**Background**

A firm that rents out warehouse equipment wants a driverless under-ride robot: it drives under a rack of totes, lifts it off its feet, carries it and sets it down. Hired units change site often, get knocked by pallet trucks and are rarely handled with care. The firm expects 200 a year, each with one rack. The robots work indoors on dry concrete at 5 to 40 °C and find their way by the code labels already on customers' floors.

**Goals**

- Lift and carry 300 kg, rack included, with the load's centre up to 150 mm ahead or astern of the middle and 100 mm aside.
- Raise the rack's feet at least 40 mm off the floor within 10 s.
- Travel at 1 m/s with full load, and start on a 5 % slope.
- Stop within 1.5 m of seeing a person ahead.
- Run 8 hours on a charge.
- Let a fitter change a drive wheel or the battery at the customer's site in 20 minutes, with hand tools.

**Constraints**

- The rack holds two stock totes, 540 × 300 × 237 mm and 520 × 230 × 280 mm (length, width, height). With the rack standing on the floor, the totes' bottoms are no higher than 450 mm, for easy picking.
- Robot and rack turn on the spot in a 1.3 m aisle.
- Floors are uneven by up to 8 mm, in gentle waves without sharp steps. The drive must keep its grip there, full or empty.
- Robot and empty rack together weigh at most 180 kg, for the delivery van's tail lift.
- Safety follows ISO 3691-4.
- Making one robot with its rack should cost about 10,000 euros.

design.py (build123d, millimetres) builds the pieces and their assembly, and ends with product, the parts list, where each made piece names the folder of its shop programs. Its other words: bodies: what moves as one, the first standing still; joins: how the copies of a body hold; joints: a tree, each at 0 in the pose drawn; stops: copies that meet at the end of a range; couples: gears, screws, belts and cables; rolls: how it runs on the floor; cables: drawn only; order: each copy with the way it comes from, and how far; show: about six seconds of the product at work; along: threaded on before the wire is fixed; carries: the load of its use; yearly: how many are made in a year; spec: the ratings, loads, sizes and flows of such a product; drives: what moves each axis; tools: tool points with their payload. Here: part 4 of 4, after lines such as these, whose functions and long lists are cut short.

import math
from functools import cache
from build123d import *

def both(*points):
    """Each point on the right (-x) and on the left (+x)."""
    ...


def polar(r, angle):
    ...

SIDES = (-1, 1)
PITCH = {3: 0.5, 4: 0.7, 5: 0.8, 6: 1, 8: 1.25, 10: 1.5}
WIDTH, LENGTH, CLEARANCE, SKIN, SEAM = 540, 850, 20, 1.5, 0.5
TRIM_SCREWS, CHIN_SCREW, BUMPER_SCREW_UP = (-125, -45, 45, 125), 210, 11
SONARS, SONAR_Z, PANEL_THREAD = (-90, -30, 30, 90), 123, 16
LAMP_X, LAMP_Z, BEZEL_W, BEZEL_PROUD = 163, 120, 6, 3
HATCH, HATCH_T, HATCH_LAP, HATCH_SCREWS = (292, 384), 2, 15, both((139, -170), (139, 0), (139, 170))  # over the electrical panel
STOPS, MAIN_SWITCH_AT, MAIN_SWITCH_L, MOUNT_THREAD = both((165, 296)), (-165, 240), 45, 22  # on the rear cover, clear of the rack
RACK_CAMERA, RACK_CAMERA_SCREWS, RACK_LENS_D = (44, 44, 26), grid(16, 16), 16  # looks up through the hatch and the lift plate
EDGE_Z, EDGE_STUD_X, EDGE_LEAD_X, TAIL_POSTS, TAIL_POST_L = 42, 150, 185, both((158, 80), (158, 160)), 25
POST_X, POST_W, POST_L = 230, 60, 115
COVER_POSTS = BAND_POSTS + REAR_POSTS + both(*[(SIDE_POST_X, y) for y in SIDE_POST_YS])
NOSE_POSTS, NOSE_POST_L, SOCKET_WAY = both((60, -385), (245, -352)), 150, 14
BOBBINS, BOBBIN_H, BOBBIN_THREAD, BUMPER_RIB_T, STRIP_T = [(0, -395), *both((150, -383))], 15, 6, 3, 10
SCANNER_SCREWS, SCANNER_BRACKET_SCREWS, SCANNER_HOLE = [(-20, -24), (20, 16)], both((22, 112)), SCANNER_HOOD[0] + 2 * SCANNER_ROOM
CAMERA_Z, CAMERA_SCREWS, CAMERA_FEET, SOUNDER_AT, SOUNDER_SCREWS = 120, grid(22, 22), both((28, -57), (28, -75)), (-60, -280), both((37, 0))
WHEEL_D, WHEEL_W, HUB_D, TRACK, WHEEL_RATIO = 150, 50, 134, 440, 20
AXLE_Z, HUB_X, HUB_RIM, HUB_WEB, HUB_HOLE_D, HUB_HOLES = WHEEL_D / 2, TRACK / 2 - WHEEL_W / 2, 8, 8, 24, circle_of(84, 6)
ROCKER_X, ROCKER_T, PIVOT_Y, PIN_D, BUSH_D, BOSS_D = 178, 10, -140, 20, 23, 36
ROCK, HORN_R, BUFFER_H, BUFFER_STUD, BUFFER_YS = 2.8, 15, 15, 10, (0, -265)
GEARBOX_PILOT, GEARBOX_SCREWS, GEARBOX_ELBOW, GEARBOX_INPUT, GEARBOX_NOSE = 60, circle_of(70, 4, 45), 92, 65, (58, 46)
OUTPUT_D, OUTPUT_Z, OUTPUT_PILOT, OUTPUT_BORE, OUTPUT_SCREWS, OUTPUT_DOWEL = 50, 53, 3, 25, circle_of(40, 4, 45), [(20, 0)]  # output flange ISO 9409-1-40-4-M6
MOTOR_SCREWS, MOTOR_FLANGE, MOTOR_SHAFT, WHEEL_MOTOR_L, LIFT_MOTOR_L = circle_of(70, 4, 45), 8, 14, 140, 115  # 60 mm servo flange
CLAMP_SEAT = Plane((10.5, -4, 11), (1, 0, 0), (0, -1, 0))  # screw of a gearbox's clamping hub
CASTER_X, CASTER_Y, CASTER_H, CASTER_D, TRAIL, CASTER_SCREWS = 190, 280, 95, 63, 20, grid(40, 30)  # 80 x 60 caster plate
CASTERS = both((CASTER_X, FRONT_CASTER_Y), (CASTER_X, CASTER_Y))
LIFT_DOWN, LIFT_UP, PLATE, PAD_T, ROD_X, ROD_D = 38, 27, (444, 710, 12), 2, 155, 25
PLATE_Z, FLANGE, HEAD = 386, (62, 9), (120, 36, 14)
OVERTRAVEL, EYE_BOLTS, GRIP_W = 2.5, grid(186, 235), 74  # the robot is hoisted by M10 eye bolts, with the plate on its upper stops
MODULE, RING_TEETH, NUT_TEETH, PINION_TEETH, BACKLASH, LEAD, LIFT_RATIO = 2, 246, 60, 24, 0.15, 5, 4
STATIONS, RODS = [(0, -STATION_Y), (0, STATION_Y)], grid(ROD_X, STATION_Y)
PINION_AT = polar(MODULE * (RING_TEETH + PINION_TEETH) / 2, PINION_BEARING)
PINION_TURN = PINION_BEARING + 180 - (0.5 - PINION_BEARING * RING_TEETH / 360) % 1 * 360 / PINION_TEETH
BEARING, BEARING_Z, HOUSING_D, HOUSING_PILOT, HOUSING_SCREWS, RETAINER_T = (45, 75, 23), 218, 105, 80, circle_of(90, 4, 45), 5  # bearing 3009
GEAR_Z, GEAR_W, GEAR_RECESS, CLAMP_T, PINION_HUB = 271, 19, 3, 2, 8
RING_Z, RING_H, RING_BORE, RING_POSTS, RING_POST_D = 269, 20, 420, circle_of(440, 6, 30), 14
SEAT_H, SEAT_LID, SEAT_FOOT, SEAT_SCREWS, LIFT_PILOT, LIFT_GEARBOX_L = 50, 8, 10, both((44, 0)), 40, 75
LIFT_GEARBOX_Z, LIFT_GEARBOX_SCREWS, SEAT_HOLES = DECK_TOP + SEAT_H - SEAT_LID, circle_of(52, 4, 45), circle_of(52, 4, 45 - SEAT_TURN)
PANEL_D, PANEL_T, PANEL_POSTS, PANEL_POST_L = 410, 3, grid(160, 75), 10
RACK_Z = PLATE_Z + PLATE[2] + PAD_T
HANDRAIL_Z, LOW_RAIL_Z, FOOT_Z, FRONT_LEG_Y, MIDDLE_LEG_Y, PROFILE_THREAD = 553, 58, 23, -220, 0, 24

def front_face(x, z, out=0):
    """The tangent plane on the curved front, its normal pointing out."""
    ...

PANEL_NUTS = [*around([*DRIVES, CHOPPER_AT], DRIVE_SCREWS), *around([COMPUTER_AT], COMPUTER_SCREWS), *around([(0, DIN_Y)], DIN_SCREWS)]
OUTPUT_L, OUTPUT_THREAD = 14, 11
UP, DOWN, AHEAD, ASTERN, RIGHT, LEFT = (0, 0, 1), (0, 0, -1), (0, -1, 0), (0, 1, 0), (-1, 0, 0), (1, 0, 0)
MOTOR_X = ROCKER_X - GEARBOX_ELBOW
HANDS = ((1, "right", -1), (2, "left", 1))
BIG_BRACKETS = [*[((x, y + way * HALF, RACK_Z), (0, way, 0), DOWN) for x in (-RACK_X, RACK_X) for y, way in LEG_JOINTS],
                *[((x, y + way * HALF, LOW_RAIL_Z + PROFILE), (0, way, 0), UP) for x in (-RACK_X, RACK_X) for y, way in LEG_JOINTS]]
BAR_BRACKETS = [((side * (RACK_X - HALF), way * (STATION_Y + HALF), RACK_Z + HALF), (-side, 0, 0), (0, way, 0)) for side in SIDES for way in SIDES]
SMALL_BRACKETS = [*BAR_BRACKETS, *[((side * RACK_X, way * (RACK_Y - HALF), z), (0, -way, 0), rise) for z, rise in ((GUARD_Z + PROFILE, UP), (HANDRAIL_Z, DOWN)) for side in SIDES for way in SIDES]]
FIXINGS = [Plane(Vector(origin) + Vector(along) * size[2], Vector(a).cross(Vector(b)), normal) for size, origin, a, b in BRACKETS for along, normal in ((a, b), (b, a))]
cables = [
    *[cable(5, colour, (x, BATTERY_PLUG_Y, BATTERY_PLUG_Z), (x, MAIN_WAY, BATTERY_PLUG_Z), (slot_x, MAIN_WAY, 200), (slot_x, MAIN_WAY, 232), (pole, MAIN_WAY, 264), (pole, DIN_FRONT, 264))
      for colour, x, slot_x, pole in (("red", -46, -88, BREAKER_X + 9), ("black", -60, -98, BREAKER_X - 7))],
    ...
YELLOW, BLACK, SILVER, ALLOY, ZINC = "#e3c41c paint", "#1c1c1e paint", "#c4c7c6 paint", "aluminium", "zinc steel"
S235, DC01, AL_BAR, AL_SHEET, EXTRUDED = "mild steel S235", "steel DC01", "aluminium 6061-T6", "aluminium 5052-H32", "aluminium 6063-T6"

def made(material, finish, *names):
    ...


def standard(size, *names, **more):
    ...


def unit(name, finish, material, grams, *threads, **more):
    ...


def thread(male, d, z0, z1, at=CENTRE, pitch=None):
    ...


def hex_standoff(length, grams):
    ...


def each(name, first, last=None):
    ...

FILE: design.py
def nth(k, *names):
    return [f"{name}-{k}" for name in names]


def share(name, k, count):
    """The k-th lot of count copies."""
    return each(name, (k - 1) * count + 1, k * count)


def put(way, travel, *copies):
    return {"put": list(copies), "from": [round(v, 5) for v in way], "travel": travel}


def first(*copies):
    return {"put": list(copies)}


def group(name, *steps):
    return {"group": name, "steps": list(steps)}


def joined(how, copy, *others):
    return [[copy, other, how] for other in others]


def hinge(name, on, at, axis, **more):
    return {"name": name, "type": "hinge", "on": on, "moves": name, "at": list(at), "axis": list(axis), **more}


WHEEL_SERVO, LIFT_SERVO = "servo motor 48 V 400 W, 60 flange, with brake and 2500-line encoder", "servo motor 48 V 200 W, 60 flange, with brake and 2500-line encoder"
WHEEL_GEARBOX, LIFT_GEARBOX = "right-angle planetary wheel gearbox 80, 20:1, flange output on taper roller bearings, 4 kN radial", "planetary gearbox 60, 4:1"
CASTER, RING, BALL_SCREW, NUT_BEARING = "heavy-duty swivel castor 63, cast polyurethane, 200 kg", "slewing ring bearing, external gear module 2, 246 teeth", "ball screw 20 x 5 with flange nut", "double-row angular contact ball bearing 3009-2RS"
STOP_BUTTON = "emergency stop button 22 mm, two break contacts, 24 V"
CLAMP_THREAD = [{"male": False, "d": 4, "pitch": PITCH[4], "from": list(CLAMP_SEAT.offset(-4.5).origin), "to": list(CLAMP_SEAT.offset(-15).origin)}]
STATION_NAMES = ((1, "front nut"), (2, "rear nut"))

pieces = {
    **made(S235, BLACK, "Base plate", "Spine", "Top rail", "Front bulkhead", "Mid bulkhead", "Rear frame", "Tie bar", "Pivot post", "Web", "Caster shelf", "Strip post", "Cover lug", "Lift base"),
    **made(S235, ZINC, "Rocker", "Pivot boss", "Caster pad", "Keeper", "Bearing retainer", "Clamp ring"),
    **made("steel C45", "steel", "Pivot pin", "Pinion", "Nut sleeve"),
    **made("free-cutting steel 11SMnPb30", ZINC, "Ring post", "Stop collar"),
    **made("hardened shaft steel", "chrome", "Guide rod"),
    **made("TPU", "#b5451f rubber", "Tyre"),  # polyurethane of 92 Shore A
    **made(AL_BAR, ALLOY, "Wheel hub", "Bearing housing", "Gearbox seat", "Rod flange", "Lift plate"),
    **made(AL_BAR, BLACK, "Screw head"),
    **made("PA6", "#e8e2cf plastic", "Nut gear"),
    **made("rubber NBR", "black rubber", "Grip strip"),
    **made(AL_SHEET, ALLOY, "Panel", "Scanner bracket"),
    **made(AL_SHEET, "#2b2b2e paint", "Top cover", "Hatch", "Gear guard"),
    **made(DC01, ZINC, "Switch bracket", "Camera bracket"),
    **made(DC01, BLACK, "Slot floor"),
    **made(DC01, YELLOW, "Front band", "Band rib", "Nose", "Nose rib", "Nose stay", "Bumper", "Bumper rib", "Right cover", "Left cover", "Rear cover", "Rear rib", "Tail cover"),
    **made("acetal (POM)", "black plastic", "Battery slide", "Charge insulator"),
    **made("copper", "#6e4a2c metal", "Charge pad"),
    **made("ABS", "#141416 plastic", "Fascia"),
    **made("PA12", "#141416 paint", "Right cheek", "Left cheek"),
    **made("PA12", "#141416 plastic", "Right lamp housing", "Left lamp housing"),
    **made("PP", "black plastic", "Dust cap"),
    **made("PA12", SILVER, "Trim", "Right bezel", "Left bezel"),
    **made("acrylic", "#15161f plastic", "Lens"),
    **made("FR4", "#141416 plastic", "Lamp board"),
    **made("FR4", "green plastic", "Interface board"),
    **made(EXTRUDED, ALLOY, "Rack rail", "Handrail", "Cross bar", "Side guard", "Rack post", "Rack leg", "Rack strut", "Low rail"),
    **made("plywood", "#8d918a paint", "Rack deck"),

    "Wheel motor": unit(WHEEL_SERVO, "black paint", "aluminium", 1600),
    "Wheel rotor": unit(WHEEL_SERVO, "steel", "steel", 300),
    "Lift motor": unit(LIFT_SERVO, "black paint", "aluminium", 1200),
    "Lift rotor": unit(LIFT_SERVO, "steel", "steel", 200),
    "Wheel gearbox": unit(WHEEL_GEARBOX, ALLOY, "steel", 3400, thread(False, 6, 0, -14, GEARBOX_SCREWS),
                          [{"male": False, "d": 5, "pitch": 0.8, "from": [-GEARBOX_INPUT, y, z - GEARBOX_ELBOW], "to": [12 - GEARBOX_INPUT, y, z - GEARBOX_ELBOW]} for y, z in MOTOR_SCREWS]),
    "Wheel axle": unit(WHEEL_GEARBOX, "steel", "steel", 1000, thread(False, 6, OUTPUT_Z, OUTPUT_Z - OUTPUT_THREAD, OUTPUT_SCREWS)),
    "Wheel gearbox input": unit(WHEEL_GEARBOX, "steel", "steel", 160, CLAMP_THREAD),
    "Lift gearbox": unit(LIFT_GEARBOX, ALLOY, "steel", 600, thread(False, 5, 0, -12, LIFT_GEARBOX_SCREWS), thread(False, 5, -LIFT_GEARBOX_L, 12 - LIFT_GEARBOX_L, MOTOR_SCREWS)),
    "Lift shaft": unit(LIFT_GEARBOX, "steel", "steel", 200, thread(False, 5, 35, 20)),
    "Lift gearbox input": unit(LIFT_GEARBOX, "steel", "steel", 120, CLAMP_THREAD),
    "Pinion key": unit("parallel key DIN 6885 B 5 x 5 x 20", "steel", "steel", 4),
    "Wheel dowel": unit("diamond locating pin, hardened, shank 6 x 8, head 5.96 x 5", "steel", "steel", 2.5),
    "Pinion washer": unit("large washer ISO 7094, size 5", ZINC, "steel", 4),
    "Post washer": unit("thick washer DIN 7349, size 6", ZINC, "steel", 5),
    "Bush": unit("flanged plain bush 20 x 23 x 16.5, bronze with PTFE", "bronze", "bronze", 17),
    "Shim": unit("shim ring DIN 988 20 x 28 x 0.5", "steel", "steel", 1.2),
    "Gear spacer": unit("spacer sleeve 10 x 6.4 x 16", ZINC, "steel", 6),
    "Caster top": unit(CASTER, ZINC, "steel", 420),
    "Caster fork": unit(CASTER, ZINC, "steel", 440),
    "Caster wheel": unit(CASTER, "#b5451f rubber", "steel", 300),
    "Buffer": unit("polyurethane rubber buffer 30 x 15, 95 Shore A, with M8 stud", "black rubber", "rubber", 24, thread(True, 8, 0, -BUFFER_STUD)),

    "Bobbin": unit("rubber mount 20 x 15, 45 Shore A, M6 female at both ends", "black rubber", "rubber", 14, thread(False, 6, 0, BOBBIN_THREAD), thread(False, 6, BOBBIN_H, BOBBIN_H - BOBBIN_THREAD)),
    "Ring inner": unit(RING, "steel", "steel", 4500),
    "Ring gear": unit(RING, "steel", "steel", 3400),
    "Bearing inner": unit(NUT_BEARING, "steel", "steel", 140),
    "Bearing outer": unit(NUT_BEARING, "steel", "steel", 220),
    "Locknut": unit("self-locking bearing locknut KM9, M45 x 1.5", "blackened steel", "steel", 120, thread(False, 45, 0, 10, pitch=1.5)),
    "Ball nut": unit(BALL_SCREW, "steel", "steel", 380),
    "Ball screw": unit(BALL_SCREW, "#55575a metal", "steel", 425),
    "Linear bushing": unit("flanged guide bush 25 x 40 x 133 with pilot, bronze with graphite plugs", "bronze", "bronze", 870),
    "Limit switch": unit("inductive limit switch M12, 24 V, range 2 mm", "brass", "brass", 25, thread(True, 12, 0, -35, pitch=1)),
    "Servo drive": unit("servo drive 48 V, 12 A rated, 36 A peak, CANopen, with STO, quick-stop and limit inputs and a brake output on its own supply", "#30343a paint", "aluminium", 350),
    "Brake chopper": unit("brake chopper 48 V with 100 W resistor", ALLOY, "aluminium", 240),
    "Computer": unit("navigation computer 24 V 15 W with inertial unit, CAN, Ethernet and Wi-Fi", "#4a4f55 paint", "aluminium", 550),
    "DIN rail": unit("top-hat rail 35 x 7.5 x 272", ZINC, "steel", 95),
    "End clamp": unit("end clamp for 35 mm rail", "grey plastic", "plastic", 9),
    "Breaker": unit("DC circuit breaker, 2 poles, 60 V 40 A", "white plastic", "plastic", 220),
    "Main switch": unit("DC main switch 60 V 63 A, M22 neck", "black plastic", "plastic", 120, thread(True, MOUNT_THREAD, -SKIN, 10, pitch=1.5)),
    "Switch handle": unit("lockable rotary handle, M22", "black plastic", "plastic", 30, thread(False, MOUNT_THREAD, 0, 11, pitch=1.5)),
    "Converter fuse": unit("fuse terminal for 35 mm rail, 80 V 6 A", "grey plastic", "plastic", 25),
    "Contactor": unit("DC contactor 60 V 63 A, 24 V coil, with mirror contact", "grey plastic", "plastic", 300),
    "Terminal block": unit("distribution block, 2 poles, 80 A, with three 20 A fuses", "blue plastic", "plastic", 90),
    "Converter": unit("DC converter 48 V to 24 V 5 A, fused", ALLOY, "aluminium", 320),
    "Safety controller": unit("safety controller 24 V with speed and ramp monitor (SS1), two-channel inputs and safe, off-delayed 2 A outputs for contactors, STO and brakes", "yellow plastic", "plastic", 420),
    "Battery": unit("LiFePO4 battery pack 48 V 20 Ah with BMS protection and CAN, thermistor, 50 A fuse and switched charge port", "#23262b paint", "steel", 11000),
    "Battery connector": unit("floating drawer connector, 2 poles 60 V 75 A and 4 signal pins", "black plastic", "plastic", 45),
    "Charge diodes": unit("ideal-diode module 60 V, two inputs with plugs, fused at 30 A and 15 A", ALLOY, "aluminium", 130),
    "Camera": unit("floor code camera with ring light, 24 V 4 W", "#23262b paint", "aluminium", 260, thread(False, 4, 0, -7, CAMERA_SCREWS)),
    "Rack camera": unit("rack code camera with ring light, 24 V 3 W", "#23262b paint", "aluminium", 90, thread(False, 3, 0, -7, RACK_CAMERA_SCREWS)),
    "Scanner": unit("safety laser scanner 270 degrees, PL d, 4 m protective field, two OSSD outputs, 24 V 4 W", "#141416 plastic", "plastic", 600, thread(False, 3, 0, 7, SCANNER_SCREWS)),
    "Sounder": unit("voice sounder 24 V 3 W", "black plastic", "plastic", 90),
    "Sonar": unit("ultrasonic sensor M16, 24 V", "#6f7174 plastic", "plastic", 12, thread(True, PANEL_THREAD, 0, -16, pitch=1)),
    "LED": unit("LED 8 mm, blue, 20 mA", "#1f35ff plastic", "plastic", 0.7),
    "Front cable entry": unit("split cable entry grommet with strain relief, 216 x 24, for 19 cables", "black rubber", "rubber", 35),
    "Rear cable entry": unit("split cable entry grommet with strain relief, 216 x 24, for 5 cables", "black rubber", "rubber", 35),
    "Cable clamp": unit("self-adhesive cable clamp 26 x 12", "black plastic", "plastic", 2),
    "Side grommet": unit("grommet strip for a window 60 x 70 in 5 mm plate", "black rubber", "rubber", 5),
    "Middle grommet": unit("grommet strip for a window 40 x 20 in 5 mm plate", "black rubber", "rubber", 2),
    "Spine grommet": unit("cable grommet for a 30 mm hole in 5 mm plate", "black rubber", "rubber", 2),
    "Ring terminal": unit("ring terminal M5 for 4 mm2", "steel", "copper", 2),
    "Contact strip": unit("safety contact strip 15 x 10 x 240, self-adhesive", "black rubber", "rubber", 35),
    "Corner strip": unit("safety contact strip 15 x 10 x 28, self-adhesive", "black rubber", "rubber", 5),
    "Rim strip": unit("safety contact strip 15 x 15 in a closed frame 444 x 710, self-adhesive, overtravel 4", "black rubber", "rubber", 490),
    "Eye strip": unit("safety contact strip 15 x 15 in a closed frame 330 x 422, self-adhesive, overtravel 4", "black rubber", "rubber", 315),
    "Safety edge": unit("safety edge 25 x 50 x 396 on its carrier rail, with bevelled end caps, overtravel 20", "black rubber", "rubber", 350, thread(True, 5, 0, -8, both((EDGE_STUD_X, 0)))),
    "Charge socket": unit("panel socket GX16, 2 poles, 60 V 10 A", "#232325 metal", "zinc", 14, thread(True, PANEL_THREAD, 0, -13, pitch=1)),
    "Button": unit("push button 16 mm, 24 V", "#232325 metal", "aluminium", 14, thread(True, PANEL_THREAD, 0, -14, pitch=1)),
    "Antenna": unit("Wi-Fi puck antenna with M16 stud", "black plastic", "plastic", 30, thread(True, PANEL_THREAD, 0, -13, pitch=1)),
    "Stop switch": unit(STOP_BUTTON, "yellow plastic", "plastic", 40, thread(True, MOUNT_THREAD, 0, -18, pitch=1.5)),
    "Stop knob": unit(STOP_BUTTON, "red plastic", "plastic", 12),
    "Stop nut": unit("panel nut M22 x 1.5", "black plastic", "plastic", 3, thread(False, MOUNT_THREAD, 0, 6, pitch=1.5)),
    "Screen": unit("touch screen 4.3 inch, 24 V 4 W", "#141416 plastic", "plastic", 220),
    "Cover standoff": hex_standoff(POST_L, 48),
    "Nose standoff": hex_standoff(NOSE_POST_L, 63),
    "Tail standoff": hex_standoff(TAIL_POST_L, 10),
    "Panel standoff": hex_standoff(PANEL_POST_L, 4),
    "Big bracket": unit("corner bracket 58 x 58 x 28", "#8f928d metal", "aluminium", 52),
    "Small bracket": unit("corner bracket 28 x 28 x 20", "#6d706b metal", "aluminium", 15),
    "Slot nut": unit("hammer nut M6, slot 8", ZINC, "steel", 3, thread(False, 6, -0.3, -7)),
    "End cap": unit("profile end cap 30 x 30 with ribbed peg", "black plastic", "plastic", 3),
    "Rack foot": unit("levelling foot 30, M8", "chrome", "steel", 45, thread(True, 8, 17, 48)),
    "Front tote": unit("stacking tote 540 x 300 x 237", "#1f3593 plastic", "PP", 1400, prop=True),
    "Rear tote": unit("stacking tote 520 x 230 x 280", "#1f3593 plastic", "PP", 1350, prop=True),

    # every screw in a metal thread goes in with medium threadlocker
    **standard("ISO4762 M3x8", "Scanner screw"),
    **standard("ISO4762 M4x6", "DIN screw"),
    **standard("ISO4762 M4x8", "Unit screw", "Connector screw", "Cap screw", "Switch bracket screw", "Sounder screw", "Camera screw", "Diode screw"),
    **standard("ISO4762 M4x12", "Clamp screw"),
    **standard("ISO4762 M5x8", "Bushing screw", "Panel screw", "Scanner bracket screw", "Battery screw"),
    **standard("ISO4762 M5x12", "Pinion screw"),
    **standard("ISO4762 M5x16", "Motor screw", "Lift gearbox screw"),
    **standard("ISO4762 M6x12", "Keeper screw"),
    **standard("ISO4762 M6x16", "Wheel screw", "Post screw", "Seat screw"),
    **standard("ISO4762 M6x20", "Gearbox screw"),
    **standard("ISO4762 M6x25", "Ring screw"),
    **standard("ISO4762 M6x35", "Gear screw"),
    **standard("ISO4762 M6x40", "Housing screw"),
    **standard("ISO4762 M8x14", "Caster screw"),
    **standard("ISO4762 M8x16", "Base screw"),
    **standard("ISO4762 M10x20", "Collar screw"),
    **standard("ISO4017 M5x10", "Nose screw", finish="blackened steel"),  # a spanner reaches them through the scanner's slot
    **standard("ISO7380 M3x6", "Board screw", "Guard screw", "Rack camera screw"),
    **standard("ISO7380 M3x8", "Screen screw"),
    **standard("ISO7380 M4x6", "Lug screw", finish=YELLOW),
    **standard("ISO7380 M4x8", "Hatch screw", finish="blackened steel"),
    **standard("ISO7380 M5x10", "Tail screw", finish="blackened steel"),
    **standard("ISO7380 M5x12", "Top screw", finish="blackened steel"),
    **standard("ISO7380 M6x8", "Bumper screw"),
    **standard("ISO7380 M6x10", "Bracket screw"),
    **standard("ISO7380 M8x20", "Foot screw", "Head screw"),
    **standard("ISO7380 M8x50", "Rack screw", finish="blackened steel"),
    **standard("ISO7380 M10x30", "Rod screw"),
    **standard("ISO10642 M4x10", "Slide screw"),
    **standard("ISO10642 M5x16", "Pad screw", finish="brass"),
    **standard("ISO10642 M5x35", "Cross screw", finish="blackened steel"),
    **standard("ISO10642 M6x10", "Bobbin screw"),
    **standard("TAPPING 2.2x6.5", "Lamp board screw", "Cheek screw"),
    **standard("TAPPING 2.2x9.5", "Lamp screw"),
    **standard("TAPPING 3.5x13", "Trim screw"),
    **standard("ISO4032 M4", "Charge nut"),
    **standard("ISO4032 M5", "Edge nut"),
    **standard("ISO4032 M8", "Foot nut"),
    **standard("ISO4035 M5", "Pad nut", finish="brass"),
    **standard("ISO4035 M12x1", "Switch nut"),
    **standard("ISO4035 M16x1", "Sonar nut", "Flank nut", "Antenna nut"),
    **standard("ISO2338 6x12", "Seat dowel"),
    **standard("ISO2338 8x12", "Dowel"),
    **standard("STUD M4x15", "Charge stud", finish=YELLOW),
    **standard("STANDOFF M3x8", "Board standoff"),
    **standard("STANDOFF M3x14", "Guard standoff"),
    **standard("CLINCH M3", "Screen nut"),
    **standard("CLINCH M4", "Panel nut", "Hatch nut"),
}

RACK = [*each("Rack rail", 2), *each("Handrail", 2), *each("Cross bar", 4), *each("Rack screw", 8), *each("Side guard", 2), *each("Rack post", 4), *each("Rack leg", 4),
        *each("Rack strut", 2), *each("Low rail", 2), "Rack deck-1", *each("Big bracket", len(BIG_BRACKETS)), *each("Small bracket", len(SMALL_BRACKETS)),
        *each("Slot nut", len(FIXINGS)), *each("Bracket screw", len(FIXINGS)), *each("Foot screw", 4), *each("End cap", 8), *each("Rack foot", 4), *each("Foot nut", 4), "Front tote-1", "Rear tote-1"]

bodies = {
    "frame": ["Base plate-1"],
    **{f"{hand} rocker": [*nth(k, "Rocker", "Pivot boss", "Caster pad", "Wheel gearbox", "Wheel motor", "Caster top"), *share("Bush", k, 2),
                          *share("Gearbox screw", k, 4), *share("Motor screw", k, 4), *share("Caster screw", k, 4)] for k, hand, _ in HANDS},
    **{f"{hand} wheel": [*nth(k, "Wheel axle", "Wheel dowel", "Wheel hub", "Tyre"), *share("Wheel screw", k, 4)] for k, hand, _ in HANDS},
    **{f"{hand} rotor": nth(k, "Wheel rotor", "Wheel gearbox input", "Clamp screw") for k, hand, _ in HANDS},
    **{f"swivel {k}": nth(k, "Caster fork") for k in range(1, 5)},
    **{f"caster {k}": nth(k, "Caster wheel") for k in range(1, 5)},
    "lift": ["Lift plate-1", *[copy for name in ("Guide rod", "Stop collar", "Collar screw", "Rod flange", "Rod screw", "Head screw") for copy in each(name, 4)],
             *[copy for name in ("Ball screw", "Screw head", "Cross screw", "Grip strip") for copy in each(name, 2)]],
    **{name: [*nth(k, "Ball nut", "Nut sleeve", "Bearing inner", "Locknut", "Nut gear", "Clamp ring"), *share("Gear spacer", k, 6), *share("Gear screw", k, 6)] for k, name in STATION_NAMES},
    "ring": ["Ring gear-1"],
    "pinion": nth(1, "Lift shaft", "Pinion key", "Pinion", "Pinion washer", "Pinion screw"),
    "lift rotor": [*nth(1, "Lift rotor", "Lift gearbox input"), "Clamp screw-3"],
    "rack": RACK,
}

joints = [
    *[hinge(f"{hand} rocker", "frame", (side * ROCKER_X, PIVOT_Y, AXLE_Z), LEFT, range=[-ROCK, ROCK], holds_by="load") for _, hand, side in HANDS],
    *[hinge(f"{hand} wheel", f"{hand} rocker", (side * TRACK / 2, 0, AXLE_Z), LEFT) for _, hand, side in HANDS],
    *[hinge(f"{hand} rotor", f"{hand} rocker", (side * MOTOR_X, -GEARBOX_INPUT, AXLE_Z), ASTERN) for _, hand, side in HANDS],
    *[hinge(f"swivel {k + 1}", ("right rocker", "left rocker", "frame", "frame")[k], (x, y, CASTER_H - 10), UP) for k, (x, y) in enumerate(CASTERS)],
    *[hinge(f"caster {k + 1}", f"swivel {k + 1}", (x, y + TRAIL, CASTER_D / 2), LEFT) for k, (x, y) in enumerate(CASTERS)],
    # the lift runs from hard stop to hard stop here; in use the limit switches halt it 2.5 short of each, for a stroke of 60
    # lowered, the plate closes to 4 over the contact strips on the top cover, which stop it: it moves at 10 mm/s, and the sounder warns
    {"name": "lift", "type": "slide", "on": "frame", "moves": "lift", "at": [0, 0, PLATE_Z], "axis": UP, "range": [-LIFT_DOWN, LIFT_UP]},
    *[hinge(name, "frame", (*STATIONS[k - 1], BEARING_Z + BEARING[2] / 2), UP) for k, name in STATION_NAMES],
    hinge("ring", "frame", (0, 0, GEAR_Z + RING_H / 2), UP),
    hinge("pinion", "frame", (*PINION_AT, LIFT_GEARBOX_Z), UP),
    hinge("lift rotor", "frame", (*PINION_AT, LIFT_GEARBOX_Z - LIFT_GEARBOX_L), UP),
    # the rack only rests on the grip strips; set down, it stands on its feet and the plate sinks away under it
    {"name": "rack", "type": "slide", "on": "lift", "moves": "rack", "at": [0, 0, RACK_Z], "axis": UP, "range": [0, 400], "loose": True},
]

# Each train is listed from its driven joint back to its motor, against the flow of power
couples = [
    *[{"follows": f"{hand} rotor", "drive": f"{hand} wheel", "ratio": side * WHEEL_RATIO, "between": nth(k, "Wheel gearbox input", "Wheel axle"), "unit": True} for k, hand, side in HANDS],
    {"follows": "front nut", "drive": "lift", "ratio": -360 / LEAD, "between": ["Ball nut-1", "Ball screw-1"], "unit": True},
    {"follows": "ring", "drive": "front nut", "ratio": -NUT_TEETH / RING_TEETH, "between": ["Ring gear-1", "Nut gear-1"]},
    {"follows": "rear nut", "drive": "ring", "ratio": -RING_TEETH / NUT_TEETH, "between": ["Nut gear-2", "Ring gear-1"]},
    {"follows": "pinion", "drive": "ring", "ratio": -RING_TEETH / PINION_TEETH, "between": ["Pinion-1", "Ring gear-1"]},
    {"follows": "lift rotor", "drive": "pinion", "ratio": LIFT_RATIO, "between": ["Lift gearbox input-1", "Lift shaft-1"], "unit": True},
]

DIN_MODULES = ["Breaker-1", "Converter fuse-1", "Contactor-1", "Contactor-2", "Terminal block-1", "Converter-1", "Safety controller-1", "End clamp-1", "End clamp-2"]

joins = [
    # MIG fillet welds on the chassis and rockers, TIG stitch welds on the covers
    *joined("weld", "Base plate-1", "Spine-1", "Spine-2", "Front bulkhead-1", "Mid bulkhead-1", "Rear frame-1", *each("Pivot post", 2), *each("Strip post", 2), *each("Cover lug", 6)),
    *[join for k, _, _ in HANDS for join in (
        *joined("weld", f"Spine-{k}", "Front bulkhead-1", "Mid bulkhead-1", "Rear frame-1", "Tie bar-1", *nth(k, "Top rail", "Caster shelf", "Web"), f"Web-{k + 2}"),
        *joined("weld", f"Web-{k}", f"Pivot post-{k}"), *joined("weld", f"Web-{k + 2}", f"Caster shelf-{k}"),
        *joined("weld", f"Rocker-{k}", *nth(k, "Pivot boss", "Caster pad")),
        *joined("press", f"Pivot boss-{k}", *share("Bush", k, 2)), *joined("press", f"Top rail-{k}", f"Dowel-{k}"),
        *joined("press", f"Wheel hub-{k}", f"Wheel dowel-{k}"), *joined("glue", f"Strip post-{k}", f"Corner strip-{k}"),
        *joined("clamp", f"Wheel gearbox input-{k}", f"Wheel rotor-{k}"), *joined("overmould", f"Tyre-{k}", f"Wheel hub-{k}"),
        *joined("press", f"Nut sleeve-{k}", f"Bearing inner-{k}"), *joined("solder", f"Charge pad-{k}", f"Pad screw-{k}"),
        *joined("glue", "Lift plate-1", f"Grip strip-{k}"), *joined("solder", f"Lamp board-{k}", *share("LED", k, 6)))],
    *joined("clamp", "Lift gearbox input-1", "Lift rotor-1"), *joined("press", "Lift base-1", *each("Seat dowel", 2)),
    *joined("weld", "Front band-1", "Band rib-1"), *joined("weld", "Nose-1", "Nose rib-1", "Nose stay-1"), *joined("weld", "Bumper-1", "Bumper rib-1"), *joined("weld", "Rear cover-1", "Rear rib-1"),
    *joined("glue", "Top cover-1", "Rim strip-1", "Eye strip-1"),
    *joined("glue", "Nose-1", "Fascia-1"), *joined("glue", "Front bulkhead-1", "Contact strip-1"),
    *joined("glue", "Panel-1", *each("Cable clamp", 2)), *joined("glue", "Lift base-1", *each("Cable clamp", 3, 5)),
    *joined("press", "Right cover-1", *each("Charge stud", 4)), *joined("press", "Rear cover-1", *each("Screen nut", 4)),
    *joined("press", "Panel-1", *each("Board standoff", 4), *each("Panel nut", len(PANEL_NUTS))), *joined("press", "Top cover-1", *each("Guard standoff", 8), *each("Hatch nut", len(HATCH_SCREWS))),
    *[[module, "DIN rail-1", "snap"] for module in DIN_MODULES],
    *[[f"End cap-{k + 1}", f"{('Rack rail', 'Handrail')[k // 2 % 2]}-{k % 2 + 1}", "press"] for k in range(8)],
    *joined("rests", "Rack deck-1", "Front tote-1", "Rear tote-1"),
]


def rocker_steps(k, hand, side):
    out, inward = (side, 0, 0), (-side, 0, 0)
    return [
        group(f"{hand} gearmotor", first(*nth(k, "Wheel gearbox", "Wheel axle", "Wheel gearbox input")), put(AHEAD, 40, *nth(k, "Wheel motor", "Wheel rotor")), put(AHEAD, 150, *share("Motor screw", k, 4)),
              put(inward, 45, f"Clamp screw-{k}")),
        group(f"{hand} wheel", first(f"Wheel hub-{k}"), {"put": [f"Tyre-{k}"], "in_place": "poured"}, put(inward, 50, f"Wheel dowel-{k}")),
        group(f"{hand} rocker", first(f"Rocker-{k}"), put(inward, 60, f"Pivot boss-{k}"), put(DOWN, 90, f"Caster pad-{k}"),
              put(inward, 20, f"Bush-{2 * k - 1}"), put(out, 30, f"Bush-{2 * k}"),
              put(inward, 110, f"@{hand} gearmotor"), put(out, 70, *share("Gearbox screw", k, 4)),
              put(out, 60, f"@{hand} wheel"), put(out, 35, *share("Wheel screw", k, 4)),
              put(DOWN, 110, *nth(k, "Caster top", "Caster fork", "Caster wheel")), put(DOWN, 110, *share("Caster screw", k, 4))),
        put(DOWN, 170, f"@{hand} rocker"), put(DOWN, 110, *share("Shim", k, 2)), put(out, 160, f"Pivot pin-{k}"), {"put": [f"Keeper-{k}"], "path": [[0, 0, 6], [side * 40, 0, 0]]}, put(out, 45, *share("Keeper screw", k, 2)),
        put(DOWN, 80, *nth(k + 2, "Caster top", "Caster fork", "Caster wheel")), put(DOWN, 110, *share("Caster screw", k + 2, 4)),
    ]


def normal_at(x, way=1):
    return tuple(front_face(x, 0).z_dir * way)


def lamp_steps(k, hand, side):
    out, inward, name = normal_at(side * LAMP_X), normal_at(side * LAMP_X, -1), hand.capitalize()
    return [put(out, 40, f"{name} bezel-1"), put(inward, 70, f"Lens-{k}"), put(inward, 70, f"{name} lamp housing-1"), put(inward, 70, *share("Lamp screw", k, 3)),
            group(f"{hand} lamp board", first(f"Lamp board-{k}"), put(out, 10, *share("LED", k, 6))),
            put(inward, 70, f"@{hand} lamp board"), put(inward, 70, *share("Lamp board screw", k, 2))]


def clear_of_rack(face):
    return [0, 0, -400] if face.x_dir.Z else [math.copysign(40, face.origin.X), 0, 0]


def nut_step(n):
    """A hammer nut drops through the slot and turns a quarter."""
    face = FIXINGS[n]
    return {"put": [f"Slot nut-{n + 1}"], "turn": {"at": list(face.origin), "axis": list(face.z_dir), "angle": 90}, "path": [list(face.z_dir * 12), clear_of_rack(face)]}


def screw_step(n):
    return {"put": [f"Bracket screw-{n + 1}"], "path": [list(FIXINGS[n].z_dir * 40), clear_of_rack(FIXINGS[n])]}


def bracket_steps(k, bracket):
    a, b = FIXINGS[2 * k:2 * k + 2]
    return [nut_step(2 * k), nut_step(2 * k + 1), {"put": [bracket], "path": [list((a.z_dir + b.z_dir) * 8), clear_of_rack(a)]}, screw_step(2 * k), screw_step(2 * k + 1)]


FRAME_BRACKETS = [*each("Big bracket", len(BIG_BRACKETS)), *each("Small bracket", len(BAR_BRACKETS))]
POST_FIXINGS = range(2 * len(FRAME_BRACKETS) + 1, len(FIXINGS), 2)


def rail_steps(m, bar):
    """A guard or handrail takes its two brackets on the bench."""
    fixings = [n - 1 for n in POST_FIXINGS[2 * m:2 * m + 2]]
    return [group(f"rail {m + 1}", first(bar), *map(nut_step, fixings), put(FIXINGS[fixings[0]].z_dir, 10, *share("Small bracket", len(BAR_BRACKETS) // 2 + m + 1, 2)), *map(screw_step, fixings))]


order = [
    first("Base plate-1"), put(UP, 20, "Front bulkhead-1", "Rear frame-1", *each("Strip post", 2), *each("Cover lug", 6)), put(UP, 190, *each("Spine", 2)), put(UP, 190, "Mid bulkhead-1"), put(RIGHT, 400, "Tie bar-1"),
    put(RIGHT, 150, "Caster shelf-1"), put(LEFT, 150, "Caster shelf-2"), put(UP, 190, *each("Pivot post", 2)), put(UP, 110, *each("Web", 4)), put(UP, 20, *each("Top rail", 2)), put(UP, 20, *each("Dowel", 2)),
    *[step for hand in HANDS for step in rocker_steps(*hand)],
    put(RIGHT, 150, "Spine grommet-1"), put(AHEAD, 80, *each("Side grommet", 2), "Middle grommet-1"), put(ASTERN, 360, *each("Battery connector", 2)), put(ASTERN, 360, *each("Connector screw", 4)),
    {"put": ["Charge diodes-1"], "path": [[-15, 0, 0], [0, 0, 120]]}, put(RIGHT, 150, *each("Diode screw", 2)),
    *[{"put": [f"Battery slide-{k}"], "path": [[-side * 10, 0, 0], [0, 0, 200]]} for k, _, side in HANDS], put(UP, 200, *each("Slide screw", 6)), put(UP, 200, "Sounder-1"), put(UP, 200, *each("Sounder screw", 2)),
    group("camera", first("Camera bracket-1"), put(DOWN, 110, "Camera-1"), put(UP, 20, *each("Camera screw", 4))), put(UP, 200, "@camera"), put(UP, 200, *each("Camera screw", 5, 8)),

    put(AHEAD, 80, "Contact strip-1"), put(RIGHT, 70, "Corner strip-1"), put(LEFT, 70, "Corner strip-2"), put(UP, 200, *each("Bobbin", 3)), put(DOWN, 35, *each("Bobbin screw", 3)),
    group("bumper", first("Bumper-1"), put(ASTERN, 70, "Bumper rib-1"), put(AHEAD, 50, "Right cheek-1", "Left cheek-1"), put(AHEAD, 30, "Trim-1"),
          *[put(normal_at(x, -1), 80, f"Trim screw-{k + 1}") for k, x in enumerate(TRIM_SCREWS)], *[put(normal_at(side * CHIN_SCREW, -1), 70, f"Cheek screw-{k}") for k, _, side in HANDS]),
    put(AHEAD, 80, "@bumper"), put(UP, 200, *each("Bumper screw", 3)),
    group("scanner", first("Scanner bracket-1"), put(UP, 20, "Scanner-1"), put(DOWN, 50, *each("Scanner screw", 2))), put(AHEAD, 120, "@scanner"), put(AHEAD, 120, *each("Scanner bracket screw", 2)),
    put(UP, 200, *each("Nose standoff", 4)),
    group("nose", first("Nose-1"), put(ASTERN, 80, "Nose rib-1", "Nose stay-1"), put(AHEAD, 50, "Fascia-1"),
          *[step for k, x in enumerate(SONARS) for step in (put(normal_at(x), 30, f"Sonar-{k + 1}"), put(normal_at(x, -1), 90, f"Sonar nut-{k + 1}"))],
          *[step for hand in HANDS for step in lamp_steps(*hand)]),
    put(AHEAD, 120, "@nose"), put(UP, 50, "Slot floor-1"), put(UP, 50, *each("Nose screw", 4)),

    *[group(f"sleeve {k}", first(f"Nut sleeve-{k}"), put(DOWN, 40, *nth(k, "Bearing inner", "Bearing outer")), put(DOWN, 20, f"Locknut-{k}")) for k in (1, 2)],
    group("lift gearmotor", first(*nth(1, "Lift gearbox", "Lift shaft", "Lift gearbox input")), put(DOWN, 40, "Lift motor-1", "Lift rotor-1"), put(DOWN, 130, *share("Motor screw", 3, 4)),
          put(AHEAD, 45, "Clamp screw-3"), put((*polar(1, PINION_TURN), 0), 45, "Pinion key-1")),
    group("lift", first("Lift base-1"), put(UP, 15, *each("Seat dowel", 2)), put(UP, 10, *each("Cable clamp", 3, 5)), put(UP, 20, *each("Bearing housing", 2)), put(UP, 40, "@sleeve 1"), put(UP, 40, "@sleeve 2"), put(UP, 30, *each("Bearing retainer", 2)), put(UP, 65, *each("Housing screw", 8)),
          put(UP, 60, "Gearbox seat-1"), put(UP, 65, *each("Seat screw", 2)), put(DOWN, 90, "@lift gearmotor"), put(UP, 50, *each("Lift gearbox screw", 4)),
          put(UP, 35, "Pinion-1"), put(UP, 10, "Pinion washer-1"), put(UP, 20, "Pinion screw-1"),
          put(UP, 90, *each("Ring post", 6)), put(DOWN, 170, *each("Post washer", 6)), put(DOWN, 170, *each("Post screw", 6)), put(UP, 40, "Ring inner-1", "Ring gear-1"), put(UP, 45, *each("Ring screw", 6)),
          *[put(UP, 180, *nth(k, "Ball nut", "Ball screw")) for k in (1, 2)], put(UP, 130, *each("Nut gear", 2)), put(UP, 110, *each("Gear spacer", 12)), put(UP, 110, *each("Clamp ring", 2)), put(UP, 120, *each("Gear screw", 12)),
          put(DOWN, 150, *each("Dust cap", 2)), put(DOWN, 150, *each("Cap screw", 4)), put(DOWN, 150, *each("Buffer", 4)),
          put(DOWN, 150, "Switch bracket-1"), put(DOWN, 150, *each("Switch bracket screw", 2)),
          put(RIGHT, 110, *each("Limit switch", 2)), put(RIGHT, 110, "Switch nut-2", "Switch nut-4"), {"put": ["Switch nut-1", "Switch nut-3"], "path": [[12, 0, 0], [0, 140, 0]]},
          put(UP, 170, *each("Linear bushing", 4)), put(UP, 170, *each("Bushing screw", 16)), put(UP, 200, *each("Guide rod", 4)), put(DOWN, 130, *each("Stop collar", 4)), put(DOWN, 140, *each("Collar screw", 4))),
    put(UP, 160, "@lift"), put(UP, 180, *each("Base screw", 10)),

    group("panel", first("Panel-1"), put(DOWN, 12, *each("Board standoff", 4), *each("Panel nut", len(PANEL_NUTS))), put(UP, 12, "Front cable entry-1", "Rear cable entry-1", *each("Cable clamp", 2)),
          put(UP, 20, "DIN rail-1"), put(UP, 20, *each("DIN screw", 2)), put(UP, 20, *each("Servo drive", 3), "Brake chopper-1", "Computer-1"), put(UP, 60, *each("Unit screw", 10)),
          put(UP, 60, *DIN_MODULES), put(UP, 80, "Interface board-1"), put(UP, 80, *each("Board screw", 4))),
    put(UP, 170, *each("Panel standoff", 4)), put(UP, 160, "@panel"), put(UP, 160, *each("Panel screw", 4)),
    put(ASTERN, 360, "Battery-1"), put(ASTERN, 40, *each("Battery screw", 4)), put(ASTERN, 40, *each("Tail standoff", 4)), put(UP, 170, *each("Cover standoff", len(COVER_POSTS))),

    group("band", first("Front band-1"), put(UP, 10, "Band rib-1")), put(AHEAD, 110, "@band"),
    group("right cover", first("Right cover-1"), put(RIGHT, 20, *each("Charge stud", 4)),
          *[group(f"pad {k}", first(f"Charge pad-{k}"), put(RIGHT, 20, f"Pad screw-{k}")) for k in (1, 2)],
          group("charger", first("Charge insulator-1"), put(RIGHT, 20, "@pad 1"), put(RIGHT, 20, "@pad 2"),
                put(LEFT, 10, *each("Pad nut", 2)), put(LEFT, 10, *each("Ring terminal", 2)), put(LEFT, 10, *each("Pad nut", 3, 4))),
          put(LEFT, 30, "@charger"), put(LEFT, 20, *each("Charge nut", 4)), put(RIGHT, 30, "Charge socket-1", *each("Button", 3)), put(LEFT, 30, *each("Flank nut", 4))),
    put(RIGHT, 40, "@right cover"), put(LEFT, 40, "Left cover-1"), put(RIGHT, 20, *each("Lug screw", 6)[::2]), put(LEFT, 20, *each("Lug screw", 6)[1::2]),
    group("rear cover", first("Rear cover-1"), put(UP, 10, "Rear rib-1"), put(AHEAD, 80, *each("Screen nut", 4)), put(ASTERN, 35, "Screen-1"), put(ASTERN, 15, *each("Screen screw", 4)),
          *[put(ASTERN, 50, *nth(k, "Stop switch", "Stop knob")) for k in (1, 2)], put(ASTERN, 45, *each("Antenna", 2)), put(AHEAD, 80, *each("Stop nut", 2), *each("Antenna nut", 2)),
          put(AHEAD, 80, "Main switch-1"), put(ASTERN, 20, "Switch handle-1")),
    put(ASTERN, 80, "@rear cover"),
    group("tail cover", first("Tail cover-1"), put(ASTERN, 15, "Safety edge-1"), put(AHEAD, 80, *each("Edge nut", 2))), put(ASTERN, 100, "@tail cover"), put(ASTERN, 40, *each("Tail screw", 4)),
    group("top cover", first("Top cover-1"), put(UP, 20, *each("Guard standoff", 8)), put(DOWN, 15, *each("Hatch nut", len(HATCH_SCREWS))), put(DOWN, 10, *each("Gear guard", 2)), put(DOWN, 15, *each("Guard screw", 8)), put(UP, 10, "Rim strip-1", "Eye strip-1")),
    put(UP, 85, "@top cover"), put(UP, 60, *each("Top screw", len(COVER_POSTS))),
    put(UP, 20, *each("Screw head", 2)), put(AHEAD, 180, "Cross screw-1"), put(ASTERN, 180, "Cross screw-2"),
    put(UP, 15, *each("Rod flange", 4)), put(UP, 10, "Lift plate-1"), put(UP, 40, *each("Rod screw", 4), *each("Head screw", 4)), put(UP, 10, *each("Grip strip", 2)),
    group("hatch", first("Hatch-1"), put(DOWN, 10, "Rack camera-1"), put(UP, 15, *each("Rack camera screw", 4))), put(UP, 110, "@hatch"), put(UP, 80, *each("Hatch screw", len(HATCH_SCREWS))),

    *[group(f"post {k}", first(f"Rack post-{k}"), put(DOWN, 25, f"Foot screw-{k}")) for k in range(1, 5)],
    *[group(f"foot {k}", first(f"Rack foot-{k}"), put(UP, 30, f"Foot nut-{k}")) for k in range(1, 5)],
    *[step for m, bar in enumerate([*each("Side guard", 2), *each("Handrail", 2)]) for step in rail_steps(m, bar)],
    group("rack", first("Rack rail-1"), put(LEFT, 20, *each("Cross bar", 2)), put(LEFT, 20, "Rack rail-2"), put(UP, 10, "Rack deck-1"),
          *[put(AHEAD if k < 3 else ASTERN, 40, f"@post {k}") for k in range(1, 5)], *map(nut_step, POST_FIXINGS),
          put(UP, 110, *each("Cross bar", 3, 4)), put(RIGHT, 55, *each("Rack screw", 8)[::2]), put(LEFT, 55, *each("Rack screw", 8)[1::2]),
          *[put(UP, 110, f"@rail {m + 1}") for m in range(4)], *map(screw_step, POST_FIXINGS),
          put(DOWN, 10, *each("Rack leg", 4), *each("Rack strut", 2)), put(DOWN, 40, *each("Low rail", 2)),
          *[step for k, bracket in enumerate(FRAME_BRACKETS) for step in bracket_steps(k, bracket)],
          put(AHEAD, 15, *each("End cap", 4)), put(ASTERN, 15, *each("End cap", 5, 8)), *[put(DOWN, 25, f"@foot {k}") for k in range(1, 5)]),
    put(UP, 390, "@rack"), put(UP, 150, "Front tote-1", "Rear tote-1"),
]

product = {
    "name": "Under-ride lifting robot, 300 kg",
    "yearly": 200,
    "pieces": pieces,
    "bodies": bodies,
    "joins": joins,
    "joints": joints,
    "couples": couples,
    "stops": [{"joint": "lift", "at": -LIFT_DOWN, "between": ["Rod flange-1", "Linear bushing-1"]}, {"joint": "lift", "at": LIFT_UP, "between": ["Stop collar-1", "Linear bushing-1"]},
              *[{"joint": f"{hand} rocker", "at": way * ROCK, "between": [f"Rocker-{k}", f"Buffer-{k + 1 - way}"]} for k, hand, _ in HANDS for way in SIDES]],
    # wheels: 1.27 N m x 20 x 0.9; lift: 0.64 N m x 10 x 0.8 on a lead of 5 is 6.4 kN; the drive allows 1.5 times that for a moment
    "drives": [*[{"joint": f"{hand} wheel", "by": nth(k, "Wheel motor", "Wheel rotor"), "rated": 23, "peak": 68, "speed": 900, "brake": True} for k, hand, _ in HANDS],
               {"joint": "lift", "by": ["Lift motor-1", "Lift rotor-1"], "rated": 6000, "peak": 9000, "speed": 10, "brake": True}],
    "tools": [{"on": "Lift plate-1", "at": [0, 0, RACK_Z], "payload_kg": 300}],
    "rolls": {"along": AHEAD, "wheels": [*[[f"{hand} wheel", f"Tyre-{k}"] for k, hand, _ in HANDS], *[[f"caster {k}", f"Caster wheel-{k}"] for k in range(1, 5)]]},
    "carries": [{"on": ["Lift plate-1"], "newtons": 2950}],
    "cables": cables,
    "order": order,
    "show": [{"move": {"roll": 400}, "seconds": 1.5}, {"move": {"lift": -FOOT_Z}, "seconds": 1}, {"move": {"lift": OVERTRAVEL - LIFT_DOWN, "rack": LIFT_DOWN - OVERTRAVEL - FOOT_Z}, "seconds": 0.4},
             {"move": {"lift": -FOOT_Z, "rack": 0}, "seconds": 0.4}, {"move": {"lift": LIFT_UP - OVERTRAVEL}, "seconds": 1.5}, {"move": {"roll": 800}, "seconds": 1.5}],
    "spec": {"grams": 147000, "volts": 48, "run_hours": 8},
}
